**Kick-off: thermo-shaker for two microplates**

Small immunoassay and enzyme laboratories carry plates between an incubator and a shaker, and lose temperature on the way. They need one bench instrument that warms and swirls two 96-well plates together. We plan 1,500 a year.

**Plates.** SBS footprint, 127.76 x 85.48 mm, 14.35 mm high, or up to 18 mm with a cover. They are loaded in pairs by hand and held down with 2 to 15 N each.

**Motion.** The customers' protocols fix a 2 mm circular orbit at 250 to 1,200 rpm. Orbit diameter may differ by at most 0.4 mm between wells. The instrument must not creep along the bench.

**Heat.** Settings from 30 to 50 °C. The empty platform goes from 20 to 37 °C within 10 minutes. Plate covers stay free of condensation. If the controls fail, heating must stop by itself below 100 °C.

**Space.** At most 300 mm wide, 350 mm deep and 300 mm high, including anything that is opened for loading. At most 7 kg.

**Supply.** Our stock plug-top adapter: 12 V, 4 A, with a 5.5 x 2.5 mm barrel plug.

**Use.** Time, speed and temperature are set with gloved fingers, under 5 N a press. A 10 ml spill must not reach the electrics. The outside is wiped with 75% ethanol. With the instrument held, anything that opens stands a 50 N push at its outermost edge.

**Service.** A technician reaches the drive's wear parts and the fuse by removing no more than six screws.

**Money and making.** Factory cost is at most €250, assembled. We are a sheet-metal and machining shop with two assemblers working by hand. All dedicated tooling together must stay under €80,000.

# The design

## What 1,200 rpm and two plates ask

A 2 mm orbit has a 1 mm throw. At 1,200 rpm (126 rad/s) the acceleration is 126² x 0.001 = 16 m/s². I allow 1.2 kg for the moving platform with its plates, so the shaking force is about 19 N. The finished instrument weighs about 60 N, so that force would use much of the feet's grip. It has to be balanced.

The outermost wells lie about 100 mm from the middle. A twist of only 0.06° either way moves them 0.1 mm. One well's orbit then widens by 0.2 mm while the opposite well's shrinks by as much, which is the whole allowance.

## Fitting two plates into 300 mm

End to end, the plates with a clamp gap and rims need a platform about 306 mm wide, which is over the limit before any housing. Side by side they need 222 x 150 mm. The housing is then 270 x 255 mm, with the controls on a face sloped at 22° in front of the platform.

## Making every well follow the same circle

| Option | Result |
|---|---|
| One central crank, rubber posts against twist | The posts' stiffness sets the corner orbit; 0.06° of twist fails |
| Two parallel cranks | Twice a turn both throws line up with their centres and the second crank can reverse; needs a timed drive |
| **Three parallel cranks in a triangle** | Never all in line; the platform cannot spin, even on a plain belt |

Three rigid cranks fight each other if their throws differ. The steel tray also grows: 110 mm x 12 x 10⁻⁶ x 35 K = 0.05 mm between the rear pair. Each crank bearing therefore floats by 0.15 mm all round in an O-ring inside its cup.

Each shaft carries a half-disc counterweight of 380 g mm opposite the throw. Three give 1,140 against 1,200 g mm, which leaves about 1 N.

## A cheap motor that still reaches full speed

A brushless motor with its own speed control would hold speed, but the €250 aim points to a plain 12 V brushed motor. The chosen one turns at 1,100 rpm, so coupling it directly to a crank falls short. Its 34 mm pulley bears on the back of a flat belt round three 28 mm pulleys: 1,100 x 34 / 28 = 1,336 rpm. A 40-slot disc on one crank pulley and a light fork measure the true speed, so belt slip does not matter and toothed pulleys are unnecessary.

The motor stands between the cranks, in an opening of the chassis, on a 3 mm plate that is screwed on from below. Its leads pass through the same opening and are taped under the chassis, so that it comes out downwards. The belt runs below it, where service can reach it.

## Heat from both sides

Heating only from below leaves the covers as the coldest surface, and they fog. A hinged lid therefore carries a 12 W heated plate, 7 mm above the tallest plates. A lift-off lid would need a loose cable and somewhere to be put down.

The platform is a 6 mm aluminium block with a 22 W foil heater. It weighs about 0.47 kg: 470 x 0.9 x 17 K / 22 W = 330 s to 37 °C, before losses. Pads reach up inside the plate skirts to 0.85 mm below the wells. Foam, stainless standoffs and a 0.8 mm edge gap separate the block from the tray.

Each heater has its own series cut-out, 85 °C on the block and 75 °C in the lid.

## One clamp for two plates

Spring clips at each seat would have to be worked twice and would crowd the fingers. One spring blade on a central post serves both plates. Turned lengthwise, it lies between them. Turned across and screwed down, each arm is bent 39 mm x tan 5° = 3.4 mm. At an estimated 1.5 N/mm that presses with about 5 N, and with 10 to 11 N on an 18 mm plate. The seat walls take the sideways force.

## Keeping liquid away from the electrics

A foam gasket under the block keeps spills out of the tray's middle, so they leave by its open corners. The tray overhangs a 2 mm kerb round the housing's opening, and drips land outside it. The hinge and cable slots sit in wells that drain to the rear, with 1.2 mm sills. The wells' floors lie 8 mm below the hinge axis: at 7 mm the hinge's curls, 5.6 mm in radius, would clear the sills by only 0.2 mm. The power board hangs under the chassis.

## Pieces, materials and processes

At 1,500 a year, moulds pay only where the shape is a shell or a grip. Most of the rest suits our own machines.

| Pieces | Material | Process and what it asks |
|---|---|---|
| Housing, lid | ABS | Moulded; 3 mm walls, 3° draft, slanted and side holes drilled |
| Handle | PA6-GF30 | Moulded; thick ends cored |
| Chassis, 6 mm | S235 | Laser, then bored and tapped in one set-up |
| Motor plate, 3 mm | S235 | Laser, zinc plated |
| Tray, socket panel, cable cover, bottom plate | DC01 | Laser, bent where needed, powder coated |
| Hinge plate, 3 mm | S355 | Laser, knuckles curled |
| Hinge posts, counterweights | S235 | Laser, bores finished, tapped |
| Heated block | 6061-T6 | Milled, anodised; round inside corners |
| Lid plate | 5052-H32 | Laser, anodised |
| Eccentric shafts, spacers, clamp post | 303 stainless | Turned; crank journal held off-centre |
| Bearing housings | 11SMnPb30 | Turned |
| Crank cups, pulleys | 6061-T6 | Turned |
| Clamp knob | C360 brass | Turned, nickel plated |
| Clamp blade; spring; speed disc | 301; 304; 304 stainless | Laser and formed; coiled; laser |
| Keypad foil; window pane | PC; PET | Formed and routed; laser |
| Gasket, insulation | Foam | Die cut |
| Two circuit boards | FR4 | Etched, placed, soldered |

**Bought:** motor, belt, nine 698 bearings, O-rings, circlips, heaters, thermistors, display, key switches, light fork, rocker switch, DC socket, feet, bumpers, pillars, standoffs, hinge pins, grommets, clips, the lid's printed notice and small fasteners.

## Order of assembly

1. Build three spindles and screw them to the chassis. Add counterweights, pulleys and the motor on its plate, tape its leads under the chassis, then add fork and belt.
2. Fit pane, foil, display and control board to the housing, and screw it on from below.
3. Build the lid with its hinge, stick on its notice, and screw the posts to the chassis. Fit the socket panel.
4. Put bearings and cups on the tray. Point the three throws one way, lower the tray and screw it down.
5. Fit the heated block, dropping its plug through both grommets.
6. From below, fit and plug in the power board, then add pillars, bottom plate and feet.
7. Fit the clamp's spring, blade and knob. Test speed and calibrate temperature.

## Check against the brief

| Target | Verdict |
|---|---|
| SBS plates up to 18 mm | Met: seats 128.4 x 86.2 mm, 7 mm free above the tallest |
| Hold-down 2 to 15 N | To be tested: estimated at 5 N, and 10 to 11 N on tall plates |
| 2 mm orbit, 250 to 1,200 rpm | Throw drawn at 1 mm, 2 x 1 = 2 mm. The O-rings' float could widen the orbit by up to 0.3 mm, so it is to be measured at full speed; speed range to be tested, 1,336 rpm calculated at full drive |
| 0.4 mm between wells | To be tested: if the O-rings flattened fully, twist could move the outer wells about 0.28 mm either way, over the 0.1 mm allowed. The float cannot shrink to 0.15 x 0.1 / 0.28 = 0.05 mm, as growth, tray holes and throws need 0.025 + 0.04 + 0.015 = 0.08 mm. The O-rings must therefore be stiff enough to hold the twist: the corner wells' orbits are to be measured at 1,200 rpm, and harder rings fitted if they differ too much |
| No creeping | To be tested: about 1 N left unbalanced against 60 N weight |
| 30 to 50 °C; 37 °C in 10 min; dry covers | To be tested: 5.5 min before losses |
| Heating stops below 100 °C | To be tested: cut-outs rated 85 and 75 °C |
| 300 x 350 x 300 mm | Met: 270 wide, 301 deep with the lid open, 267 high as it swings |
| 7 kg | Met: about 6.1 kg |
| 12 V, 4 A | Met when running: 22 + 12 + 5 W and about 1 W of electronics, 3.3 A; the motor's starting current is to be tested. The socket takes the 5.5 x 2.5 mm plug |
| Keys under 5 N | To be tested: 2.6 N switch plus about 1 N of foil at the click; the 13.5 mm keys, at 17 mm pitch, are to be tried with gloves |
| 10 ml spill; ethanol | To be tested |
| 50 N on the open lid | To be tested: a 2 mm hinge plate would see up to 300 MPa over the posts for a central push, and about 2 x 300 = 600 MPa when a corner push loads one post, yield 355. It is therefore 3 mm thick: 600 x (2/3)² = 267 MPa. Its curls, 2.6 mm in inside radius, are tight for plain S355: they are to be tried, and a cold-forming grade such as S355MC taken if they crack; the lid's ABS wall behind it is unproven and to be tested |
| Six screws | Partly missed: four foot screws free the belt and the power board, which is to carry the fuse. Two more let the motor out downwards on its plate, 4 + 2 = 6; standing on top of the chassis, it would also need the block and tray off, at least seven more. The bearings and their O-rings do need them off. Question for the buyer: do these count as wear parts? If so, their fastening must be redrawn to stay within six screws |
| €250; €80,000 tooling | Not costed, and to be worked out from quotes before release; the brushed motor, plain belt, flat laser-cut parts and only three injection moulds serve it |

These weak spots stay open:

- Tall plates need eleven turns of the knob, which must then be run down before the lid will shut. Standard plates need six.
- The lid has no latch or interlock, so the platform can run with it open. A lid switch that stops the motor must be added; it isn't in the model yet.
- If the motor stalls, the controller must notice the missing pulses and cut it off.
- Standing free, the instrument tips backwards well before the open lid sees 50 N. I estimate its weight 65 mm ahead of the rear feet, so a push of 60 x 65 / 245 = 16 N at the lid's top edge is enough. Feet 70 mm further back, under the open lid, would still let it tip at 60 x 135 / 245 = 33 N. The brief has the instrument held for this push, so the feet stay, and a notice on the lid says to hold the housing while moving it. The buyer has yet to say whether a notice is enough.

## Open points

- The power board's layout must still put the fuse on the side that faces down, within reach once the bottom plate is off. The model that follows shows that board without parts.
- Three trials come first: the hinge plate's curls, the 50 N push on the open lid, and the measurement of the corner wells' orbits. The table's other tests must also be passed before release.

design.py (build123d, millimetres) builds the pieces and their assembly, and ends with product, the parts list, where each made piece names the folder of its shop programs. Its other words: bodies: what moves as one, the first standing still; joins: how the copies of a body hold; joints: a tree, each at 0 in the pose drawn; after: joints that move first; holds_by: the pair that keeps a setting, or hand, or load; loose: taken away before the rest moves; stops: copies that meet at the end of a range; loops: pins that close a linkage; couples: gears, screws, belts and cables; followers: pushed along until they touch; springs: their two ends; order: each copy with the way it comes from, and how far; show: about six seconds of the product at work; comes_out: pulls right out; along: threaded on before the wire is fixed; pushed: stays until it is moved on; bends: pressed aside as the other moves; yearly: how many are made in a year; spec: the ratings, loads, sizes and flows of such a product; turn: leaves its place by turning; harnesses: wires and cables with their ends, holds and runs, cut to length; tolerances: datums, sizes and fits that matter, by piece. Part 1 of 3:

FILE: design.py
"""Thermo-shaker for two microplates: a heated platform on three belt-driven cranks, under a heated lid."""
import functools
import math

from build123d import *


UP, DOWN = (Align.CENTER, Align.CENTER, Align.MIN), (Align.CENTER, Align.CENTER, Align.MAX)
WALL, DRAFT = 3, 3  # housing and lid
LEAN = math.tan(math.radians(DRAFT))
SHEET, BEND_R = 1.5, 1.5  # tray, socket panel and bottom plate
PLATE_T = 6  # chassis, hinge posts and counterweights
M3_CLEAR, M4_CLEAR, CLINCH_HOLE = 3.4, 4.5, 4.2


def corners(x, y):
    return [(sx * x, sy * y) for sy in (-1, 1) for sx in (-1, 1)]


def both_sides(*points):
    return [(side * x, y) for x, y in points for side in (-1, 1)]


# Housing
WIDTH, REAR, SHOULDER, NOSE = 270, 95, -119, -160
FOOT_H, TOP_Z = 12, 70
BASE_Z = FOOT_H + SHEET
REAR_R, FRONT_R, EDGE_R = 13, 24, 8
CREASE_Y, SLOPE = -88, 22
OPENING, KERB_H = (200, 134), 2  # under the platform, with a kerb against spills
HOUSING_BOSSES = both_sides((120, 56), (120, -62))
NOTCH_W, NOTCH_Y, NOTCH_Z = 26, 73, 60  # for the hinges and the lid's cable
NOTCH_WALL, SILL_W, SILL_H = 2, 1.5, 1.2  # each notch is a well that drains outward, with a sill round its slot
POST_SLOT, CABLE_SLOT, SLOT_Y = (7.4, 14.4), (17, 11), 81
PORT_X, PORT_W, PORT_H = 91.5, 51, 22.5  # for the switch and the socket

# Control panel, in the sloping face
PANEL = Pos(0, CREASE_Y, TOP_Z) * Rot(SLOPE, 0, 0) * Pos(0, -35.5, 0)
FOIL, FOIL_T, RECESS = (178, 41), 0.254, 1
KEYS_X, KEY_PITCH, KEY_D, KEY_H = 42.5, 17, 13.5, 0.6
KEYS = [(KEYS_X + (column - 1.5) * KEY_PITCH, row * KEY_PITCH / 2) for row in (1, -1) for column in range(4)]
LCD_AT, WINDOW, WINDOW_R, PANE, PANE_T = (-39, 6), (60, 16), 2.5, (66, 21), 1  # the pane lies on a ledge behind the foil
LCD_HOLES, LCD_FRONT = corners(37.5, 15.5), 7.6  # 1602 display module
LCD_DEPTH = WALL + 0.6 + LCD_FRONT
SWITCH_H, KEY_GAP, KEY_TRAVEL = 7, 0.05, 0.25  # tact switches behind the foil
CONTROL_DEPTH = RECESS - KEY_H + KEY_GAP + SWITCH_H
PCB_T, LCD_SPACER = 1.6, 4
CONTROL_BOARD, CONTROL_HOLES = (80, 46), corners(30, 19)
PILOT_D, PILOT_FLOOR = 1.8, 2.1  # for the screws under the panel
PANEL_BOSSES = [(PANEL * Pos(*at) * Pos(x, y, -depth), depth - PILOT_FLOOR) for at, holes, depth in
                ((LCD_AT, LCD_HOLES, LCD_DEPTH - LCD_SPACER), ((KEYS_X, 0), CONTROL_HOLES, CONTROL_DEPTH)) for x, y in holes]
POWER_BOARD, POWER_HOLES, POWER_AT, POWER_LIFT = (80, 56), corners(36, 24), (84, -46), 3  # under the chassis, dry, and reached like the belt
SIGNALS = ["BLOCK", "T_BLOCK", "LID", "T_LID", "MOTOR", "TACH", "GND", "+5V"]  # between the two boards

# Chassis and drive
PILLAR_H, PILLARS = 25, both_sides((118, 71), (118, -77))
CHASSIS_Z = BASE_Z + PILLAR_H
CHASSIS_TOP = CHASSIS_Z + PLATE_T
CHASSIS_W, CHASSIS_FRONT, CHASSIS_REAR = 254, -86, 89  # it roofs the switch and the socket
SHAFTS, MOTOR_AT = [(0, -46), (-55, 28), (55, 28)], (0, 14)  # the motor stretches the belt by a tenth
THROW = 1  # half of the 2 mm orbit
BORE, RACE_D, RACE_W, INNER_RING, SHIELD_D = 8, 19, 6, 11.5, 16.2  # ball bearing 698
RACE_SEAT = RACE_D - 0.01  # the middle of M7, as the load turns
JOURNAL = BORE - 0.02  # the inner rings slide on, as the load turns with them
FLANGE_D, FLANGE_SCREWS, SPIGOT_PLAY = 36, both_sides((15, 0)), 0.04  # bearing housings and crank cups: a spigot locates, two screws hold
BARREL_SEAT, BARREL_H, BARREL_THREAD, LIP_D = 24, 18, 5.5, 16
SLEEVE_D, SLEEVE_BORE, SLEEVE_L = 11, 8.2, BARREL_H - 2 * RACE_W - 0.1  # between the inner rings, shorter than the lip so that the outer rings seat first
SHAFT_Z = CHASSIS_Z + BARREL_H
STEP_D, HUB_D, HUB_TOP, CRANK_Z, SHAFT_END = 10, 14, 9, 12, -29  # eccentric shaft, from its shoulder
SLIP, FLAT_DEPTH, FLAT_W = 0.03, 0.5, 4  # play in the counterweight, and flats for the set screws
WEIGHT_R, WEIGHT_HUB, WEIGHT_Z = 24, 12, 2  # 380 g mm each, against 1.2 kg on the throw
PULLEY_D, PULLEY_HUB, DRIVER_D, DRIVER_HUB = 28, 18, 34, 14
RIM_TOP, RIM_W, CROWN, GRUB_Z = -8, 9, 0.3, -4.5  # pulleys, from the chassis' underside
DRIVER_END, DRIVER_GRUB = -3, -5.75  # the motor's pulley is fitted upside down, with its hub below the belt
CRANK_TOP, CRANK_DEPTH, CRANK_LEAD = CRANK_Z + RACE_W - 0.3, 9, 0.8  # the lead-in turns the crank into phase, the screw clamps the inner ring
FLATS = [(HUB_D / 2, WEIGHT_Z + PLATE_T / 2), (BORE / 2, GRUB_Z - BARREL_H)]
BELT_W, BELT_T = 6, 0.6
DISC_D, DISC_T, DISC_SLOTS, DISC_SLOT, DISC_TRACK = 50, 0.5, 40, (4.5, 1.6), 21
MOTOR_D, MOTOR_L, MOTOR_BOSS, MOTOR_SHAFT, MOTOR_SCREWS = 42, 25, 12, 4, both_sides((12.5, 0))
MOTOR_HOLE = MOTOR_BOSS + 0.4
MOTOR_PLATE, MOTOR_PLATE_T, MOTOR_PLATE_SCREWS = (64, 34), 3, [(0, -27), (0, 27)]  # under the chassis, so that the motor comes out downwards
MOTOR_OPENING, LEAD_NOTCH, LEAD_NOTCH_R = MOTOR_D + 2, (18, 8), 27  # in the chassis, for the motor and its leads
FORK, FORK_SCREW = Pos(*SHAFTS[0], CHASSIS_Z) * Rot(0, 0, -35), 37
LEADS_AT = (85, 47)  # the block's lead goes straight down through tray and chassis
CABLE_HOLES, CABLE_HOLE_D = [(104, 6), LEADS_AT], 20
GAP_X, GAP = 47, (18, 16)  # in the chassis' front edge, for the control cable
CLIP_D, CLIP_R, CLIP_LEGS, CLIP_SCREW, CLIP_THREAD = 3, 2.7, 2.6, 8, 4.2  # P-clips that grip the heaters' bundles
HEAD_D, HEAD_DEPTH = 6, 3.2  # counterbores for M3 cap screws

# Socket panel, from its middle under its flange
SOCKETS_AT, SOCKETS_W, SOCKETS_H, TAB_L = (90, 90), 60, 23, 12
TAB_SCREWS = both_sides((25.5, -8))  # beside the switch and the socket, for the driver
SWITCH_X, JACK_X, PORT_Z = 10, -13, -13
SWITCH_CUT, JACK_HOLE = (19.2, 13), 12.2  # for a 21 x 15 rocker switch and an M12 socket

# Inside the bought rocker switch, from its pivot: a sprung plunger slides over the fulcrum of a see-saw contact blade
PIVOT_Z, TILT, ROCKER_R, ROCKER_FOOT = 1, 10, 8.3, 2
STEM_D, STEM_L, PLUNGER_D, PLUNGER_L, PLUNGER_TRAVEL = 4.2, 8, 2.5, 6, 1
FULCRUM, SEESAW_TILT, SEESAW_ARM, SEESAW_W, SEESAW_T = 10.5, 8, 5.7, 4.8, 0.5
CHEEK_X, CHEEK_H = 3.3, 5  # the rocker's stem drives the blade by its cheeks if the contact sticks
TOGGLE_WIRE, TOGGLE_RATE, TOGGLE_FREE = 0.35, 2.6, 6.2  # the plunger's spring, of six active coils
NOSE_LIFT = PLUNGER_D / 2 + SEESAW_T
NOSE_REACH = (FULCRUM * math.cos(math.radians(SEESAW_TILT)) - NOSE_LIFT) / math.cos(math.radians(TILT + SEESAW_TILT))
TOGGLE_L = NOSE_REACH + PLUNGER_D / 2 - PLUNGER_L
ROCKER_STOP = ROCKER_R * math.sin(math.asin(ROCKER_FOOT / ROCKER_R) + math.radians(TILT))

# Crank cup, from the tray's underside: its bearing floats in an O-ring, which takes up unequal throws and the hot tray's growth
CUP_SEAT, CUP_TOP, CUP_ROOF, CUP_FOOT, CUP_BORE = 22, 3, 0.5, -8.1, RACE_D + 0.3
CORD, CORD_GROOVE, CORD_W = 2, 22.4, 2.65  # O-ring 19 x 2, squeezed by 15 %
CIRCLIP_T, CIRCLIP_GROOVE, CIRCLIP_W = 1, 20, 1.1  # DIN 472 19 x 1
CORD_Z, CIRCLIP_Z = CUP_ROOF - RACE_W / 2, CUP_ROOF - RACE_W - CIRCLIP_W

# Platform
TRAY, TRAY_H, TRAY_GAP = (222, 150), 10.5, 0.2
TRAY_Z = SHAFT_Z + CRANK_Z + RACE_W - CUP_ROOF
STANDOFF_H, BLOCK_T = 8, 6
BLOCK_R, BLOCK_CHAMFER, BLOCK_GAP = 2, 0.8, 0.8
BLOCK = tuple(size - 2 * (SHEET + BLOCK_GAP) for size in TRAY)
BLOCK_Z = TRAY_Z + STANDOFF_H
BLOCK_TOP = BLOCK_Z + BLOCK_T
CORNER_SCREWS = corners(104.5, 68.5)
GASKET, GASKET_R, GASKET_W, GASKET_T = (214, 142), 15, 9, 9  # closed cells, squeezed by 28 %: spills stay outside it and leave by the tray's open corners
NEST, NEST_R, NEST_DEPTH, NESTS, LEAD_IN = (86.2, 128.4), 2.2, 2, both_sides((56, 0)), 0.5  # SBS nest
PAD, PAD_R, PAD_H = (74, 110), 3, 1.7  # inside the skirt, close under the wells
MICROPLATE, MICROPLATE_H, WELL_PITCH = (85.48, 127.76), 14.35, 9  # SBS plate, 96 wells
PLATE_LIFT = NEST_DEPTH + 6  # a plate is clear of its nest here, and goes on in the hand
HEATER, HEATER_T, FOAM_T, FOAM_R = (190, 118), 0.5, 3, 4
BLOCK_WINDOW, LID_WINDOW = (56, -22, 50), (50, 37)  # in the foam, round cut-out and leads: from x, between two y; wide, deep
CUT_OUT_AT, CUT_OUT_H, LID_CUT_OUT_AT, LID_SENSOR_AT = (78, -12), 3.6, (-4, 32), (12, 32)
SENSOR_AT, SENSOR_D, SENSOR_L, SENSOR_DEPTH = (64, 2), 4, 3.5, 2.5
BLOCK_CLIP = (LEADS_AT[0], LEADS_AT[1] - 19)  # it takes the orbit's pull off the leads

# Clamp
CLAMP_AT, POST_D, POST_H, COLLAR_D, COLLAR_H, KNOB_D, KNOB_H = (0, -12), 13, 11, 18, 2, 15, 6
POST_THREAD, POST_STUD, POST_SOCKET, SOCKET_DEPTH = 8, BLOCK_T - 0.5, 9, 5.5
SPRING_D, SPRING_WIRE, SPRING_COILS, SPRING_FREE = 8.5, 0.5, 5, 17  # it lifts the blade with the knob, with 1.6 N at six turns
KNOB_SHANK, KNOB_SHANK_L, KNOB_STUD, KNOB_PITCH = 6, 4, 17, 0.7
SLACK, KNOB_TURNS = 6 * 360, 16  # six turns free the blade and still clear the shut lid, eleven lift it over plates 18 high
BLADE_W, BLADE_T, BLADE_R, BLADE_HOLE = 15, 0.6, 2.4, KNOB_SHANK + 0.3
RISER_X, RISER_H, TOE_X, TIP_X, TIP_RISE = 10, 7, 49, 61, 1.5
PRELOAD = 5  # degrees by which each arm is bent further down than it sits: about 5 N on a plate

# Lid, as it lies shut, from the hinge axis
HINGE_Y, HINGE_Z, HINGE_X, OPEN_ANGLE = 89, 68, 94, 90
LID_W, LID_L, LID_H, LID_R, LID_EDGE_R, RIM_Z = 237, 177, 48, 6, 6, 4
PIN_D, PIN_SEAT, KNUCKLE_R, KNUCKLE_W, KNUCKLE_GAP, CURL = 5, 4.98, 2.6, 9, 0.3, 280
LID_REAR = WALL - KNUCKLE_R / math.cos(math.radians(DRAFT)) - RIM_Z * LEAN
LID_FRONT = LID_REAR - LID_L
BUMPERS, BUMPER_BOSS, BUMPER_D = both_sides((LID_W / 2 - 5.5, LID_FRONT + 5.5)), 9, 5
CORE_DEPTH, CORE_TIP, CORE_LEAN = 43, 2.6, 0.55  # the bumpers' holes core the bosses, and lean in with the walls
SIDE_HOLE_D, SIDE_HOLE_Y, SIDE_HOLE_Z = 4, -10, 34
INSERT_D, INSERT_L = 4, 3  # M3 inserts, in holes 1 deeper
RELIEF_W, RELIEF_Z = 220, 10  # in the rear rim, over the hinges
LID_PLATE, LID_PLATE_T, LID_PLATE_Y, LID_PLATE_Z = (220, 150), 2, -84, 43
LEAF_W, LEAF_T, LEAF_FOOT, LEAF_TOP, STOP_GAP = 218, 3, 3, 33, 5.3
LEAF_SCREWS = both_sides((104, 26), (60, 16))
COVER_W, COVER_H, COVER_T, COVER_FOOT, COVER_SCREWS = 23, 4, 1, 1, [(0, 6), (0, 27)]
POST_EYE, POST_NOSE, POST_FOOT, POST_SCREWS = 4.8, 8.5, (-14.5, -1.5), (-11.5, -4.5)
HANDLE_SPAN, HANDLE_INSIDE, HANDLE_H, HANDLE_T, HANDLE_W, HANDLE_R = 110, 84, 21.5, 4, 9, 1.7
HANDLE_Z, HANDLE_SCREWS = 21, both_sides((45.5, 0))
NOTICE, NOTICE_T, NOTICE_Y = (100, 20), 0.2, -150  # on the lid's top, near the handle

# Where things stand
PLATFORM = Pos(0, -THROW)
CRANKS = [Pos(*at) * Rot(0, 0, -90) for at in SHAFTS]
MOTOR_LEADS = Pos(*MOTOR_AT) * Rot(0, 0, -30)
SPINDLE_SCREWS = [(x + u, y + v) for x, y in SHAFTS for u, v in FLANGE_SCREWS]
CLAMP = PLATFORM * Pos(*CLAMP_AT, BLOCK_TOP)
HINGE = Pos(0, HINGE_Y, HINGE_Z)
LID = HINGE * Rot(-OPEN_ANGLE, 0, 0)
REAR_WALL = Rot(90 + DRAFT, 0, 0) * Pos(0, 0, KNUCKLE_R)  # its inner face, in the lid
FRONT_WALL = Pos(0, LID_FRONT, RIM_Z) * Rot(90 - DRAFT, 0, 0) * Pos(0, HANDLE_Z)  # its outer face
LID_HEAT = LID * Pos(0, LID_PLATE_Y, LID_PLATE_Z)
SOCKETS = Pos(*SOCKETS_AT, CHASSIS_Z - SHEET)
ROCKER, JACK = (SOCKETS * Pos(x, 0, PORT_Z) * Rot(-90, 0, 0) for x in (SWITCH_X, JACK_X))
TOGGLE = ROCKER * Pos(0, 0, PIVOT_Z) * Rot(0, -TILT, 0)
SEESAW = ROCKER * Pos(0, 0, PIVOT_Z - FULCRUM) * Rot(0, SEESAW_TILT, 0)
DISPLAY = PANEL * Pos(*LCD_AT, -LCD_DEPTH)
FLIP = Rot(0, 180, 0)
CONTROL = PANEL * Pos(KEYS_X, 0, -CONTROL_DEPTH) * FLIP
POWER = Pos(*POWER_AT, CHASSIS_Z - POWER_LIFT) * Rot(0, 0, -90) * FLIP
CLIPS = [Pos(28, 56, CHASSIS_TOP), Pos(LEADS_AT[0], 14, CHASSIS_Z) * FLIP, PLATFORM * Pos(*BLOCK_CLIP, BLOCK_Z) * FLIP]
POST_HOLES = both_sides(*[(HINGE_X, HINGE_Y + y) for y in POST_SCREWS])
SLOTS = [(-HINGE_X, POST_SLOT), (0, CABLE_SLOT), (HINGE_X, POST_SLOT)]


def bent_section(points, thickness, radius):
    """The section of a strip that is bent along these middle points."""
    with BuildSketch() as section:
        with BuildLine():
            FilletPolyline(*points, radius=radius + thickness / 2)
        trace(line_width=thickness)
    return section.sketch


def turned(*points):
    """A solid of revolution about z, from its (radius, z) outline."""
    with BuildPart() as body:
        with BuildSketch(Plane.XZ):
            Polygon(*points, align=None)
        revolve(axis=Axis.Z)
    return body.part


def housing_plan(inset):
    with BuildSketch() as plan:
        with BuildLine():
            Polyline((WIDTH / 2, SHOULDER), (WIDTH / 2, REAR), (-WIDTH / 2, REAR), (-WIDTH / 2, SHOULDER))
            ThreePointArc((-WIDTH / 2, SHOULDER), (0, NOSE), (WIDTH / 2, SHOULDER))
        make_face()
        fillet(plan.vertices().group_by(Axis.Y)[-1], REAR_R)
        fillet(plan.vertices().group_by(Axis.Y)[0], FRONT_R)
        if inset:
            offset(amount=-inset)
    return plan.sketch


@functools.cache
def housing_body(inset):
    """The housing's outer shape, or the room that lies inset inside it."""
    with BuildPart() as body:
        with BuildSketch(Plane.XY.offset(BASE_Z)):
            add(housing_plan(inset))
        extrude(amount=TOP_Z - BASE_Z - inset, taper=DRAFT)
        split(bisect_by=Plane(PANEL).offset(-inset), keep=Keep.BOTTOM)
        fillet(body.edges().filter_by(lambda e: e.bounding_box().min.Z > BASE_Z + 1), EDGE_R - inset)
    return body.part


def housing_moulding():
    with BuildPart() as housing:
        add(housing_body(0))
        add(housing_body(WALL) - notch_blocks(NOTCH_WALL), mode=Mode.SUBTRACT)
        with BuildSketch(Plane.XY.offset(TOP_Z)):
            RectangleRounded(OPENING[0] + 5, OPENING[1] + 5, 12.5)
        extrude(amount=KERB_H, taper=DRAFT)
        with BuildSketch(Plane.XY.offset(TOP_Z - WALL)):
            RectangleRounded(*OPENING, 10)
        extrude(amount=WALL + KERB_H, taper=-DRAFT, mode=Mode.SUBTRACT)
        with Locations(*[(x, y, CHASSIS_TOP) for x, y in HOUSING_BOSSES]):
            Cone(3.5, 4, TOP_Z - WALL - CHASSIS_TOP + 1, align=UP)
            Cone(1.45, 1.2, TOP_Z - WALL - CHASSIS_TOP, align=UP, mode=Mode.SUBTRACT)
        add([panel_boss(place) for place, _ in PANEL_BOSSES])
        add(panel_cuts(), mode=Mode.SUBTRACT)
        with BuildSketch(Plane(PANEL).offset(-RECESS)):
            SlotOverall(FOIL[0] + 0.6, FOIL[1] + 0.6)
        extrude(amount=RECESS + 0.1, taper=-45, mode=Mode.SUBTRACT)
        with BuildSketch(Plane(PANEL * Pos(*LCD_AT, -RECESS - PANE_T))):  # the pane's seat
            RectangleRounded(PANE[0] + 0.3, PANE[1] + 0.3, 1.5)
        extrude(amount=PANE_T + 0.1, taper=-SLOPE - DRAFT, mode=Mode.SUBTRACT)
        add(hinge_notches() + rear_port(), mode=Mode.SUBTRACT)
        add(slot_blocks(0, -NOTCH_WALL), mode=Mode.SUBTRACT)
    return housing.part


def make_housing():
    with BuildPart() as housing:
        add(housing_moulding())
        for place, depth in PANEL_BOSSES:
            with Locations(place):
                Cylinder(PILOT_D / 2, depth, align=UP, mode=Mode.SUBTRACT)
    return housing.part


def panel_boss(place):
    """An upright boss under the sloping panel, oval so that it takes a screw square to the panel."""
    with BuildPart() as boss:
        with BuildSketch(Plane(place.position + Vector(0, -0.7, -2))):
            SlotOverall(5.8, 4.4, rotation=90)
        extrude(amount=10, taper=-1)
        split(bisect_by=Plane(place), keep=Keep.TOP)
        split(bisect_by=Plane(PANEL).offset(-WALL), keep=Keep.BOTTOM)
    return boss.part


def panel_cuts():
    """The window and the key holes, upright for the mould's core."""
    with BuildPart() as cuts:
        for x, y in (LCD_AT, *KEYS):
            with BuildSketch(Plane((PANEL * Pos(x, y, -2)).position - Vector(0, 0, 6))):
                if (x, y) == LCD_AT:
                    RectangleRounded(WINDOW[0] + 1.5, WINDOW[1] + 0.5, 1.5)
                else:
                    Circle(3.3)
            extrude(amount=12, taper=DRAFT)
        split(bisect_by=Plane(PANEL).offset(-RECESS), keep=Keep.BOTTOM)
    return cuts.part


def notch_blocks(grow):
    """The three notches in the rear edge, grown by so much."""
    with BuildPart() as blocks:
        with BuildSketch(Plane.XY.offset(NOTCH_Z - grow)):
            with Locations(*[(x, NOTCH_Y + 15) for x, _ in SLOTS]):
                Rectangle(NOTCH_W + 2 * grow, 30 + 2 * grow)
        extrude(amount=11 + grow, taper=-DRAFT)
    return blocks.part


def slot_blocks(grow, foot):
    """The slots in the notches' floors, grown by so much, from this height to the sills' top."""
    with BuildPart() as blocks:
        with BuildSketch(Plane.XY.offset(NOTCH_Z + foot)):
            for x, (width, length) in SLOTS:
                with Locations((x, SLOT_Y)):
                    Rectangle(width + 2 * grow, length + 2 * grow)
        extrude(amount=SILL_H - foot, taper=DRAFT)
    return blocks.part


def hinge_notches():
    return notch_blocks(0) - slot_blocks(SILL_W, 0)


def rear_port():
    with BuildPart() as port:
        with BuildSketch(Plane.XZ.offset(-REAR)) as outline:
            with Locations((PORT_X, BASE_Z + PORT_H / 2)):
                Trapezoid(PORT_W + 2, PORT_H, 90 - DRAFT)
            fillet(outline.vertices().group_by(Axis.Y)[-1], 2)
        extrude(amount=2 * WALL)
    return port.part


def key_pillows(z):
    """The eight embossed keys, on the foil's face at this height."""
    with BuildPart() as pillows:
        with Locations(*[(x, y, z) for x, y in KEYS]):
            Cone(KEY_D / 2, KEY_D / 2 - KEY_H, KEY_H, align=UP)
    return pillows.part


def make_keypad_foil():
    with BuildPart() as foil:
        with BuildSketch():
            SlotOverall(*FOIL)
            with Locations(LCD_AT):
                RectangleRounded(*WINDOW, WINDOW_R, mode=Mode.SUBTRACT)
        extrude(amount=FOIL_T)
        add(key_pillows(FOIL_T))
        add(key_pillows(0), mode=Mode.SUBTRACT)
    return foil.part


def make_window_pane():
    with BuildPart() as pane:
        with BuildSketch():
            RectangleRounded(*PANE, 1.5)
        extrude(amount=PANE_T)
    return pane.part


def bare_board(size, holes, hole_d):
    with BuildPart() as board:
        with BuildSketch():
            Rectangle(*size)
            with Locations(*holes):
                Circle(hole_d / 2, mode=Mode.SUBTRACT)
        extrude(amount=PCB_T)
    return board.part


def make_control_board():
    return bare_board(CONTROL_BOARD, CONTROL_HOLES, 2.7)


def make_power_board():
    return bare_board(POWER_BOARD, POWER_HOLES, 3.2)


def chassis_holes():
    """The chassis' drilled holes, by their diameter; 3 and 4 are tapped."""
    screws = [*[POWER * Pos(*at) for at in POWER_HOLES], *[Pos(*MOTOR_AT) * Pos(*at) for at in MOTOR_PLATE_SCREWS], *[SOCKETS * Pos(*at) for at in TAB_SCREWS], FORK * Pos(FORK_SCREW, 0), *[clip * Pos(CLIP_SCREW, 0) for clip in CLIPS[:2]]]
    return {
        3: [(place.position.X, place.position.Y) for place in screws],
        4: PILLARS,
        M3_CLEAR: SPINDLE_SCREWS + POST_HOLES,
        4.2: HOUSING_BOSSES,
    }


def make_chassis():
    with BuildPart() as chassis:
        with BuildSketch():
            with Locations((0, (CHASSIS_FRONT + CHASSIS_REAR) / 2)):
                RectangleRounded(CHASSIS_W, CHASSIS_REAR - CHASSIS_FRONT, 8)
            with Locations((GAP_X, CHASSIS_FRONT)):
                RectangleRounded(GAP[0], 2 * GAP[1], 5, mode=Mode.SUBTRACT)
            with Locations(MOTOR_LEADS * Pos(LEAD_NOTCH_R, 0)):
                SlotOverall(*LEAD_NOTCH, mode=Mode.SUBTRACT)
            for d, places in [*chassis_holes().items(), (BARREL_SEAT, SHAFTS), (MOTOR_OPENING, [MOTOR_AT]), (CABLE_HOLE_D, CABLE_HOLES)]:
                with Locations(*places):
                    Circle(d / 2, mode=Mode.SUBTRACT)
        extrude(amount=PLATE_T)
        with Locations(*POST_HOLES):
            Cylinder(HEAD_D / 2, HEAD_DEPTH, align=UP, mode=Mode.SUBTRACT)
    return chassis.part


def make_motor_plate():
    with BuildPart() as plate:
        with BuildSketch():
            SlotOverall(*MOTOR_PLATE, rotation=90)
            Circle(MOTOR_HOLE / 2, mode=Mode.SUBTRACT)
            with Locations(*MOTOR_SCREWS, *MOTOR_PLATE_SCREWS):
                Circle(M3_CLEAR / 2, mode=Mode.SUBTRACT)
        extrude(amount=MOTOR_PLATE_T)
    return plate.part


def make_bottom_plate():
    with BuildPart() as plate:
        with BuildSketch():
            add(housing_plan(WALL + 0.5))
            with Locations(*PILLARS):
                Circle(M4_CLEAR / 2, mode=Mode.SUBTRACT)
        extrude(amount=SHEET)
    return plate.part


SOCKETS_LINE = [(-TAB_L, SHEET / 2), (-SHEET / 2, SHEET / 2), (-SHEET / 2, -SOCKETS_H)]


def make_socket_panel():
    with BuildPart() as panel:
        with BuildSketch(Plane.YZ):
            add(bent_section(SOCKETS_LINE, SHEET, BEND_R))
        extrude(amount=SOCKETS_W / 2, both=True)
        with Locations(*TAB_SCREWS):
            Hole(M3_CLEAR / 2)
        with BuildSketch(Plane.XZ):
            with Locations((SWITCH_X, PORT_Z)):
                Rectangle(*SWITCH_CUT)
            with Locations((JACK_X, PORT_Z)):
                Circle(JACK_HOLE / 2)
        extrude(amount=SHEET, mode=Mode.SUBTRACT)
    return panel.part


def make_bearing_housing():
    seat, body, race, lip = (BARREL_SEAT - SPIGOT_PLAY) / 2, FLANGE_D / 2, RACE_SEAT / 2, LIP_D / 2
    with BuildPart() as barrel:
        add(turned((race + 0.3, 0), (seat - 0.4, 0), (seat, 0.8), (seat, PLATE_T), (body, PLATE_T), (body, BARREL_H - 0.5), (body - 0.5, BARREL_H),
                   (race + 0.3, BARREL_H), (race, BARREL_H - 0.3), (race, BARREL_H - RACE_W), (lip, BARREL_H - RACE_W), (lip, RACE_W), (race, RACE_W), (race, 0.3)))
        with Locations(*[(x, y, PLATE_T) for x, y in FLANGE_SCREWS]):
            Cylinder(1.5, BARREL_THREAD, align=UP, mode=Mode.SUBTRACT)  # M3
    return barrel.part


def make_bearing_spacer():
    return ring(SLEEVE_D, SLEEVE_BORE, SLEEVE_L)


def make_eccentric_shaft():
    journal, hub = JOURNAL / 2, (HUB_D - SLIP) / 2
    with BuildPart() as shaft:
        add(turned((0, SHAFT_END + 2), (1.15, SHAFT_END), (journal - 0.5, SHAFT_END), (journal, SHAFT_END + 0.5), (journal, 0),
                   (STEP_D / 2, 0), (STEP_D / 2, 1), (hub, 1), (hub, HUB_TOP), (0, HUB_TOP)))
        with Locations((THROW, 0)):
            add(turned((0, HUB_TOP), (STEP_D / 2, HUB_TOP), (STEP_D / 2, CRANK_Z), (journal, CRANK_Z), (journal, CRANK_TOP - CRANK_LEAD),
                       (journal - CRANK_LEAD, CRANK_TOP), (0, CRANK_TOP)))
        with Locations((THROW, 0, CRANK_TOP)):
            Hole(2, CRANK_DEPTH)  # M4
        for radius, z in FLATS:
            with Locations((radius - FLAT_DEPTH + 1, 0, z)):
                Box(2, HUB_D, FLAT_W, mode=Mode.SUBTRACT)
    return shaft.part


def grub_hole(z, length):
    """An M3 thread along +x for a set screw."""
    return Pos(0, 0, z) * Rot(0, 90, 0) * Cylinder(1.5, length, align=UP, mode=Mode.PRIVATE)


def make_counterweight():
    with BuildPart() as weight:
        with BuildSketch() as outline:
            Circle(WEIGHT_R)
            split(bisect_by=Plane.YZ, keep=Keep.BOTTOM)
            Circle(WEIGHT_HUB)
            fillet(outline.vertices().filter_by(lambda v: abs(v.X) < 0.01), 2)
            Circle(HUB_D / 2, mode=Mode.SUBTRACT)
        extrude(amount=PLATE_T)
        add(grub_hole(PLATE_T / 2, WEIGHT_HUB), mode=Mode.SUBTRACT)
    return weight.part


def pulley(rim_d, hub_d, bore, top, grub_z=GRUB_Z):
    """A crowned pulley; top is the outline from the bore over the hub's end."""
    edge = rim_d / 2 - CROWN
    with BuildPart() as wheel:
        with BuildSketch(Plane.XZ):
            with BuildLine():
                Polyline((edge, RIM_TOP - RIM_W), (bore / 2, RIM_TOP - RIM_W), *top, (hub_d / 2, RIM_TOP), (edge, RIM_TOP))
                ThreePointArc((edge, RIM_TOP), (rim_d / 2, RIM_TOP - RIM_W / 2), (edge, RIM_TOP - RIM_W))
            make_face()
        revolve(axis=Axis.Z)
        add(grub_hole(grub_z, hub_d / 2), mode=Mode.SUBTRACT)
    return wheel.part


def make_pulley():
    return pulley(PULLEY_D, PULLEY_HUB, BORE, [(BORE / 2, 0), (STEP_D / 2, 0), (STEP_D / 2, -1), (PULLEY_HUB / 2, -1)])


def make_motor_pulley():
    return pulley(DRIVER_D, DRIVER_HUB, MOTOR_SHAFT, [(MOTOR_SHAFT / 2, DRIVER_END), (DRIVER_HUB / 2, DRIVER_END)], DRIVER_GRUB)


def make_speed_disc():
    with BuildPart() as disc:
        with BuildSketch():
            Circle(DISC_D / 2)
            Circle(PULLEY_HUB / 2 + 0.1, mode=Mode.SUBTRACT)
            with PolarLocations(DISC_TRACK, DISC_SLOTS):
                Rectangle(*DISC_SLOT, mode=Mode.SUBTRACT)
        extrude(amount=DISC_T)
    return disc.part


def make_crank_cup():
    spigot, body, bore, lip = (CUP_SEAT - SPIGOT_PLAY) / 2, FLANGE_D / 2, CUP_BORE / 2, LIP_D / 2
    with BuildPart() as cup:
        add(turned((bore + 0.3, CUP_FOOT), (body, CUP_FOOT), (body, 0), (spigot, 0), (spigot, CUP_TOP - 0.5), (spigot - 0.5, CUP_TOP), (lip, CUP_TOP),
                   (lip, CUP_ROOF), (bore, CUP_ROOF), (bore, CUP_FOOT + 0.3)))
        for d, width, z in ((CORD_GROOVE, CORD_W, CORD_Z - CORD_W / 2), (CIRCLIP_GROOVE, CIRCLIP_W, CIRCLIP_Z)):
            with Locations((0, 0, z)):
                Cylinder(d / 2, width, align=UP, mode=Mode.SUBTRACT)
        with Locations(*FLANGE_SCREWS):
            Hole(1.5)  # M3
    return cup.part


def tray_holes():
    return [(M3_CLEAR, SPINDLE_SCREWS), (CABLE_HOLE_D, [LEADS_AT])]


def make_tray():
    (x, y), fold = (size / 2 for size in TRAY), SHEET + BEND_R
    with BuildPart() as tray:
        for plane, across, along, ear in ((Plane.YZ, y, x, x), (Plane.XZ, x, y, y - SHEET - TRAY_GAP)):
            side = across - SHEET / 2
            with BuildSketch(plane):
                add(bent_section([(-side, TRAY_H), (-side, SHEET / 2), (side, SHEET / 2), (side, TRAY_H)], SHEET, BEND_R))
            extrude(amount=along - fold, both=True)
            with BuildSketch(plane):  # the walls run on and close the corners
                with Locations(*both_sides((side, (TRAY_H + fold) / 2))):
                    Rectangle(SHEET, TRAY_H - fold)
            extrude(amount=ear, both=True)
        for d, places in [*tray_holes(), (CUP_SEAT, SHAFTS), (CLINCH_HOLE, CORNER_SCREWS)]:
            with Locations(*places):
                Hole(d / 2)
    return tray.part


def make_heated_block():
    with BuildPart() as block:
        with BuildSketch():
            RectangleRounded(*BLOCK, BLOCK_R)
        extrude(amount=BLOCK_T)
        chamfer(block.edges().group_by(Axis.Z)[-1], BLOCK_CHAMFER)
        with BuildSketch(Plane.XY.offset(BLOCK_T)):
            with Locations(*NESTS):
                RectangleRounded(*NEST, NEST_R)
        extrude(amount=-NEST_DEPTH, mode=Mode.SUBTRACT)
        chamfer(block.faces().sort_by(Axis.Z)[-1].inner_wires().edges(), LEAD_IN)
        with BuildSketch(Plane.XY.offset(BLOCK_T - NEST_DEPTH)):
            with Locations(*NESTS):
                RectangleRounded(*PAD, PAD_R)
        extrude(amount=PAD_H)
        with Locations(*[(x, y, BLOCK_T) for x, y in CORNER_SCREWS]):
            CounterBoreHole(M3_CLEAR / 2, HEAD_D / 2, HEAD_DEPTH)
        with Locations(CLAMP_AT):
            Hole(POST_THREAD / 2)  # M8 x 1
        with Locations(SENSOR_AT):
            Cylinder(SENSOR_D / 2, SENSOR_DEPTH, align=UP, mode=Mode.SUBTRACT)
        with Locations((BLOCK_CLIP[0] - CLIP_SCREW, BLOCK_CLIP[1])):
            Cylinder(1.5, CLIP_THREAD, align=UP, mode=Mode.SUBTRACT)  # M3
    return block.part


def make_block_foam():
    left, front, rear = BLOCK_WINDOW
    with BuildPart() as foam:
        with BuildSketch():
            RectangleRounded(*HEATER, FOAM_R)
            with Locations((HEATER[0] / 2, (front + rear) / 2)):
                RectangleRounded(HEATER[0] - 2 * left, rear - front, FOAM_R, mode=Mode.SUBTRACT)
        extrude(amount=FOAM_T)
    return foam.part


def make_block_gasket():
    with BuildPart() as gasket:
        with BuildSketch():
            RectangleRounded(*GASKET, GASKET_R)
            offset(amount=-GASKET_W, mode=Mode.SUBTRACT)
        extrude(amount=GASKET_T)
    return gasket.part


def make_clamp_post():
    post, collar, stud, socket = POST_D / 2, COLLAR_D / 2, POST_THREAD / 2, POST_SOCKET / 2
    return turned((2, -POST_STUD), (stud - 0.6, -POST_STUD), (stud, 0.6 - POST_STUD), (stud, -1.5), (stud - 0.8, -1.5), (stud - 0.8, 0), (post, 0), (post, POST_H - COLLAR_H),
                  (collar, POST_H - COLLAR_H), (collar, POST_H - 0.5), (collar - 0.5, POST_H), (socket, POST_H), (socket, POST_H - SOCKET_DEPTH), (2, POST_H - SOCKET_DEPTH))


def make_clamp_spring():
    return ring(SPRING_D, SPRING_D - 2 * SPRING_WIRE, SOCKET_DEPTH)


def make_clamp_knob():
    head, shank = KNOB_D / 2, KNOB_SHANK / 2
    return turned((0, -KNOB_STUD), (1.5, -KNOB_STUD), (2, 0.5 - KNOB_STUD), (2, -KNOB_SHANK_L - 1.5), (1.5, -KNOB_SHANK_L - 1.5), (1.5, -KNOB_SHANK_L), (shank, -KNOB_SHANK_L),
                  (shank, 0), (head - 0.5, 0), (head, 0.5), (head, KNOB_H - 1), (head - 1, KNOB_H), (0, KNOB_H))


def blade_line():
    """The middle line of the blade, as it presses on the plates."""
    toe = MICROPLATE_H - NEST_DEPTH - POST_H + BLADE_T / 2 - 0.02
    arm = [(RISER_X, BLADE_T / 2), (RISER_X, RISER_H), (TOE_X, toe), (TIP_X, toe + TIP_RISE)]
    return [(-x, z) for x, z in reversed(arm)] + arm


def make_clamp_blade():
    with BuildPart() as blade:
        with BuildSketch(Plane.XZ):
            add(bent_section(blade_line(), BLADE_T, BLADE_R))
        extrude(amount=BLADE_W / 2, both=True)
        with BuildSketch():
            SlotOverall(2 * TIP_X - 0.2, BLADE_W)
            Circle(BLADE_HOLE / 2, mode=Mode.SUBTRACT)
        extrude(amount=2 * RISER_H, mode=Mode.INTERSECT)
    return blade.part


@functools.cache
def lid_body(inset):
    """The lid's outer shape, or the room that lies inset inside it."""
    height, radius = LID_H - inset, LID_R - inset / 2
    with BuildPart() as body:
        for z in (0, height):
            with BuildSketch(Plane.XY.offset(RIM_Z + z)):
                with Locations((0, LID_REAR - LID_L / 2)):
                    RectangleRounded(LID_W - 2 * (inset + z * LEAN), LID_L - 2 * (inset + z * LEAN), radius)
        loft()
        fillet(body.edges().group_by(Axis.Z)[-1], LID_EDGE_R - inset)
    return body.part


def lid_relief():
    with BuildPart() as relief:
        with BuildSketch(Plane.XZ.offset(-1)):
            with Locations((0, (RIM_Z + RELIEF_Z) / 2)):
                Trapezoid(RELIEF_W, RELIEF_Z - RIM_Z, 80)
        extrude(amount=2 * WALL)
    return relief.part


def lid_moulding():
    ceiling, seat = RIM_Z + LID_H - WALL, LID_PLATE_Z + LID_PLATE_T
    with BuildPart() as lid:
        add(lid_body(0))
        add(lid_body(WALL), mode=Mode.SUBTRACT)
        with Locations(*[(x, y, RIM_Z) for x, y in BUMPERS]):
            Cone(BUMPER_BOSS / 2, BUMPER_BOSS / 2 + 0.5, LID_H - 1, align=UP)
        for x, y in BUMPERS:
            for z, lean, d in ((0, 0, BUMPER_D), (CORE_DEPTH, CORE_LEAN, CORE_TIP)):
                with BuildSketch(Plane((x - math.copysign(lean, x), y + lean, RIM_Z + z))):
                    Circle(d / 2)
            loft(mode=Mode.SUBTRACT)
        add(lid_body(0), mode=Mode.INTERSECT)
        with Locations(*[(x, y + LID_PLATE_Y, seat) for x, y in CORNER_SCREWS]):
            Cone(3.9, 4, ceiling - seat, align=UP)
            Cylinder(INSERT_D / 2, INSERT_L + 1, align=UP, mode=Mode.SUBTRACT)
        add(lid_relief(), mode=Mode.SUBTRACT)
    return lid.part


def lid_holes():
    """The screw holes in the lid's front and rear walls, from outside."""
    return [FRONT_WALL * Pos(*at) for at in HANDLE_SCREWS] + [REAR_WALL * Pos(*at, -WALL) * FLIP for at in LEAF_SCREWS]


def side_holes():
    x = LID_W / 2 - (SIDE_HOLE_Z - RIM_Z) * LEAN
    return [Pos(side * x, SIDE_HOLE_Y, SIDE_HOLE_Z) * Rot(0, side * (90 - DRAFT), 0) for side in (-1, 1)]


def make_lid():
    with BuildPart() as lid:
        add(lid_moulding())
        with Locations(*lid_holes()):
            Hole(M3_CLEAR / 2, WALL + 0.1)
        with Locations(*side_holes()):
            Hole(SIDE_HOLE_D / 2, WALL + 1)
    return lid.part


def make_lid_plate():
    with BuildPart() as plate:
        with BuildSketch():
            RectangleRounded(*LID_PLATE, 2)
            with Locations(*CORNER_SCREWS):
                Circle(1.8, mode=Mode.SUBTRACT)  # the plate bears on the inserts, with play for its growth when hot
        extrude(amount=LID_PLATE_T)
    return plate.part


def make_lid_foam():
    with BuildPart() as foam:
        with BuildSketch():
            RectangleRounded(*HEATER, FOAM_R)
            with Locations((0, HEATER[1] / 2)):
                RectangleRounded(LID_WINDOW[0], 2 * LID_WINDOW[1], FOAM_R, mode=Mode.SUBTRACT)
        extrude(amount=FOAM_T)
    return foam.part


def arch(span, height, grow=0):
    """The room under an arc over this span, grown by so much all round."""
    radius = (span ** 2 / 4 + height ** 2) / (2 * height)
    return Pos(0, 0, height - radius) * Rot(90, 0, 0) * Cylinder(radius + grow, 60, rotation=(0, 0, -90), mode=Mode.PRIVATE)


def handle_bow():
    with BuildPart() as bow:
        with BuildSketch():
            Rectangle(HANDLE_SPAN + 2, HANDLE_W)
        extrude(amount=HANDLE_H + 1, taper=0.7)
        add(arch(HANDLE_SPAN, HANDLE_H), mode=Mode.INTERSECT)
        add(arch(HANDLE_INSIDE, HANDLE_H - HANDLE_T), mode=Mode.SUBTRACT)
        fillet(bow.edges().filter_by(lambda edge: edge.length > HANDLE_INSIDE), HANDLE_R)
    return bow.part


def make_handle():
    with BuildPart() as handle:
        with BuildSketch():  # the thick ends are cored from below
            with Locations(*both_sides((34, 0))):
                SlotOverall(15, 3.2)
        extrude(amount=HANDLE_H, taper=1)
        add(arch(HANDLE_SPAN, HANDLE_H, -3), mode=Mode.INTERSECT)
        add(handle_bow() - handle.part, mode=Mode.REPLACE)
        with Locations(*HANDLE_SCREWS):
            Cylinder(INSERT_D / 2, INSERT_L + 1, align=UP, mode=Mode.SUBTRACT)
    return handle.part


def knuckles():
    return [side * HINGE_X + way * (PLATE_T / 2 + KNUCKLE_GAP + KNUCKLE_W / 2) for side in (-1, 1) for way in (-1, 1)]


def make_hinge_plate():
    with BuildPart() as leaf:
        with BuildSketch():
            with Locations((0, (LEAF_FOOT + LEAF_TOP) / 2)):
                Rectangle(LEAF_W, LEAF_TOP - LEAF_FOOT)
            with Locations(*[(x, LEAF_FOOT / 2) for x in knuckles()]):
                Rectangle(KNUCKLE_W, LEAF_FOOT)
            with Locations((0, LEAF_FOOT / 2)):  # metal round the lower standoff
                Rectangle(COVER_W, LEAF_FOOT)
            with Locations(*both_sides((HINGE_X, 0))):  # the slot's end lands on the post's nose
                Rectangle(PLATE_T + 2 * KNUCKLE_GAP, 2 * STOP_GAP, mode=Mode.SUBTRACT)
            with Locations(*LEAF_SCREWS, *COVER_SCREWS):
                Circle(CLINCH_HOLE / 2, mode=Mode.SUBTRACT)
        extrude(amount=LEAF_T)
        with BuildSketch(Plane.XZ):
            with Locations(*[(x, LEAF_T / 2) for x in knuckles()]):
                Rectangle(KNUCKLE_W, LEAF_T)
        revolve(axis=Axis((0, 0, -KNUCKLE_R), (1, 0, 0)), revolution_arc=CURL)
    return leaf.part


def make_hinge_post():
    foot, (front, rear) = CHASSIS_TOP - HINGE_Z, POST_FOOT
    stop = lambda y: (y, KNUCKLE_R / math.cos(math.radians(DRAFT)) + y * LEAN)  # the open hinge plate lies on this line
    with BuildPart() as post:
        with BuildSketch():
            Polygon((front, foot), (rear, foot), (rear, -5.2), (4, -5.2), (POST_NOSE, -1), stop(POST_NOSE), stop(0), (-4, 0), (front, -4), align=None)
            Circle(POST_EYE)
            Circle(PIN_SEAT / 2, mode=Mode.SUBTRACT)
        extrude(amount=PLATE_T)
        with Locations(*[Pos(y, foot, PLATE_T / 2) * Rot(90, 0, 0) for y in POST_SCREWS]):
            Hole(1.5, 7.5)  # M3
    return post.part


def cover_line():
    side, top = (COVER_W - COVER_T) / 2, COVER_H - COVER_T / 2
    return [(-side, 0), (-side, top), (side, top), (side, 0)]


def make_cable_cover():
    with BuildPart() as cover:
        with BuildSketch(Plane.XZ.offset(-COVER_FOOT)):
            add(bent_section(cover_line(), COVER_T, COVER_T))
        extrude(amount=COVER_FOOT - LEAF_TOP)
        with Locations(*COVER_SCREWS):
            Hole(M3_CLEAR / 2)
    return cover.part


# Bought parts

def ring(outside, bore, height):
    return turned((bore / 2, 0), (outside / 2, 0), (outside / 2, height), (bore / 2, height))


def screw(d, length, head_d, head_h, key=None):
    """A screw with a cross recess, or with a hexagon socket for this key."""
    with BuildPart() as body:
        Cylinder(head_d / 2, head_h, align=UP)
        fillet(body.edges().sort_by(Axis.Z)[-1], 0.3 if head_h == d else 0.55 * head_h)
        Cylinder(d / 2, length, align=DOWN)
        with BuildSketch(Plane.XY.offset(head_h)):
            if key:
                RegularPolygon(key / 2, 6, major_radius=False)
            else:
                Rectangle(0.9 * d, 0.22 * d)
                Rectangle(0.22 * d, 0.9 * d)
        extrude(amount=-0.55 * head_h, mode=Mode.SUBTRACT)
    return body.part


def make_outer_ring():
    bore, shield, outside = INNER_RING / 2, SHIELD_D / 2, RACE_D / 2
    return turned((bore, 0.3), (shield, 0.3), (shield, 0), (outside, 0), (outside, RACE_W), (shield, RACE_W), (shield, RACE_W - 0.3), (bore, RACE_W - 0.3))


def make_circlip():
    outer, lug, gap = CIRCLIP_GROOVE / 2, 4.1, 5
    with BuildPart() as circlip:
        with BuildSketch():
            Circle(outer)
            with Locations((0, -0.4)):
                Circle(outer - 1.8, mode=Mode.SUBTRACT)
            with PolarLocations(outer, 2, -125, 140):
                Rectangle(2 * lug, 4.5)
            Circle(outer, mode=Mode.INTERSECT)
            Rectangle(gap, 2 * outer, align=(Align.CENTER, Align.MAX), mode=Mode.SUBTRACT)
            with PolarLocations(outer - lug / 2, 2, -125, 140):
                Circle(1, mode=Mode.SUBTRACT)
        extrude(amount=CIRCLIP_T)
    return circlip.part


def make_clinch_nut():
    return turned((1.5, -0.9), (CLINCH_HOLE / 2, -0.9), (CLINCH_HOLE / 2, 0), (3.15, 0), (3.15, 1.5), (1.5, 1.5))


def make_set_screw():
    with BuildPart() as grub:
        add(turned((0, -5), (1, -5), (1.5, -4.5), (1.5, 0), (0, 0)))
        with BuildSketch():
            RegularPolygon(0.75, 6, major_radius=False)
        extrude(amount=-2, mode=Mode.SUBTRACT)
    return grub.part


def make_pillar():
    with BuildPart() as pillar:
        with BuildSketch():
            RegularPolygon(3.5, 6, major_radius=False)
        extrude(amount=PILLAR_H)
        Cylinder(2, 8, align=DOWN)
        with Locations((0, 0, PILLAR_H)):
            Hole(2, 8)
    return pillar.part


def make_foot():
    return turned((2.15, 0), (10, 0), (8.6, -11), (7.6, -FOOT_H), (4.5, -FOOT_H), (4.5, -3.4), (2.15, -3.4))

def make_bumper():
    height, stem = HINGE_Z + RIM_Z - TOP_Z, BUMPER_D / 2
    return turned((0, height), (2, height), (3, 1), (3, 0), (stem, 0), (stem - 0.1, -2.5), (stem + 0.2, -2.5), (stem - 0.3, -5), (0, -5))


def make_lid_notice():
    with BuildPart() as notice:
        with BuildSketch():
            RectangleRounded(*NOTICE, 3)
        extrude(amount=NOTICE_T)
    return notice.part


def make_grommet():
    hole, bore, flange = CABLE_HOLE_D / 2, CABLE_HOLE_D / 2 - 2, CABLE_HOLE_D / 2 + 2
    return turned((bore, -1.5), (flange, -1.5), (flange, 0), (hole, 0), (hole, SHEET), (flange, SHEET), (flange, SHEET + 1.5), (bore, SHEET + 1.5))


def make_chassis_grommet():
    hole, bore = CABLE_HOLE_D / 2, CABLE_HOLE_D / 2 - 2
    return turned((bore, -2), (hole - 0.5, -2), (hole + 0.7, 0), (hole, 0), (hole, PLATE_T), (hole + 2, PLATE_T), (hole + 2, PLATE_T + 1.5), (bore, PLATE_T + 1.5))


def make_cable_clip():
    with BuildPart() as clip:
        with BuildSketch(Plane.XZ):
            Rectangle(CLIP_SCREW + 4, CLIP_LEGS, align=Align.MIN)
            with Locations((0, CLIP_R)):
                Circle(CLIP_R)
                Circle(CLIP_D / 2, mode=Mode.SUBTRACT)
        extrude(amount=5, both=True)
        with Locations((CLIP_SCREW, 0)):
            Hole(M3_CLEAR / 2)
    return clip.part


def make_belt():
    def loop(lift):
        wheels = [(Vector(at), PULLEY_D / 2 + lift) for at in (SHAFTS[0], SHAFTS[2])] + [(Vector(MOTOR_AT), lift - BELT_T - DRIVER_D / 2), (Vector(SHAFTS[1]), PULLEY_D / 2 + lift)]
        spans = []
        for (a, ra), (b, rb) in zip(wheels, wheels[1:] + wheels[:1]):
            out = (b - a).normalized().rotate(Axis.Z, -math.degrees(math.acos((ra - rb) / (b - a).length)))
            spans.append((a + out * ra, b + out * rb))
        with BuildLine() as path:
            for (start, end), (following, _) in zip(spans, spans[1:] + spans[:1]):
                Line(start, end)
                TangentArc(end, following, tangent=end - start)
        return path.edges()

    with BuildPart() as belt:
        with BuildSketch():
            make_face(loop(BELT_T))
            make_face(loop(0), mode=Mode.SUBTRACT)
        extrude(amount=BELT_W / 2, both=True)
    return belt.part


def make_motor():
    with BuildPart() as motor:
        add(turned((0, -MOTOR_L), (MOTOR_D / 2, -MOTOR_L), (MOTOR_D / 2, 0), (MOTOR_BOSS / 2, 0), (MOTOR_BOSS / 2, 2), (MOTOR_SHAFT / 2 + 0.02, 2), (MOTOR_SHAFT / 2 + 0.02, -10), (0, -10)))
        with Locations(*MOTOR_SCREWS):
            Hole(1.5, 5)
    return motor.part


def make_motor_shaft():
    with BuildPart() as shaft:
        with Locations((0, 0, -10)):
            Cylinder(MOTOR_SHAFT / 2 - 0.005, 31, align=UP)
        with Locations((-MOTOR_SHAFT / 2 + FLAT_DEPTH - 1, 0, 8)):
            Box(2, MOTOR_SHAFT, 15, align=UP, mode=Mode.SUBTRACT)
    return shaft.part


def make_light_fork():
    with BuildPart() as fork:
        with BuildSketch(Plane.XZ):
            Polygon((18, 0), (41, 0), (41, -2), (32, -2), (32, -13), (18, -13), (18, -9.5), (27, -9.5), (27, -6), (18, -6), align=None)
        extrude(amount=3.2, both=True)
        with Locations((FORK_SCREW, 0)):
            Hole(1.6)
    return fork.part


def foil_heater(cut_out, sensor, clip=None):
    """A foil mat with its thermal cut-out, a hole for the thermistor, and a notch if a clip stands there."""
    with BuildPart() as heater:
        Box(*HEATER, HEATER_T, align=UP)
        with Locations(cut_out):
            Box(22, 8, CUT_OUT_H, align=UP)
        with Locations(sensor):
            Hole(3)
        if clip:
            with Locations(clip):
                Box(28, 14, 2 * HEATER_T, mode=Mode.SUBTRACT)
    return heater.part


def make_microplate():
    with BuildPart() as plate:
        with BuildSketch():
            RectangleRounded(*MICROPLATE, 2)
        extrude(amount=2.41)
        for inset, height, mode in ((0, MICROPLATE_H, Mode.ADD), (1, MICROPLATE_H - 1, Mode.SUBTRACT)):
            with BuildSketch() as body:
                Rectangle(81.5 - 2 * inset, 124 - 2 * inset)
                fillet(body.vertices().group_by(Axis.Y)[0], 7 - inset)
            extrude(amount=height, mode=mode)
        with Locations((0, 0, MICROPLATE_H)):
            with GridLocations(WELL_PITCH, WELL_PITCH, 8, 12):
                Cylinder(4, 11.8, align=DOWN)
                Cylinder(3.4, 10.9, align=DOWN, mode=Mode.SUBTRACT)
    return plate.part


def make_display_board():
    with BuildPart() as board:
        Box(80, 36, PCB_T, align=DOWN)
        with Locations(*LCD_HOLES):
            Hole(1.25)
        with Locations((-13, 7.8, -PCB_T)):  # I2C backpack
            Box(41.5, 19, 6.6, align=DOWN)
    return board.part


def make_display_bezel():
    with BuildPart() as bezel:
        Box(71.3, 24.3, LCD_FRONT, align=UP)
        Box(64.5, 16, LCD_FRONT, align=UP, mode=Mode.SUBTRACT)
    return bezel.part


def make_display_screen():
    with BuildPart() as screen:
        Box(64.5, 16, LCD_FRONT - 0.5, align=UP)
        with Locations((0, 0, LCD_FRONT - 0.5)):
            with GridLocations(3.55, 5.95, 16, 2):
                Box(2.95, 5.55, 0.5)
    return screen.part


def make_key_switch():
    with BuildPart() as body:
        Box(6, 6, 3.5, align=UP)
        with GridLocations(0, 4.5, 1, 2):
            Box(9, 0.7, 0.3, align=UP)
        with Locations((0, 0, 3.5)):
            Hole(1.85, 1.3)
    return body.part
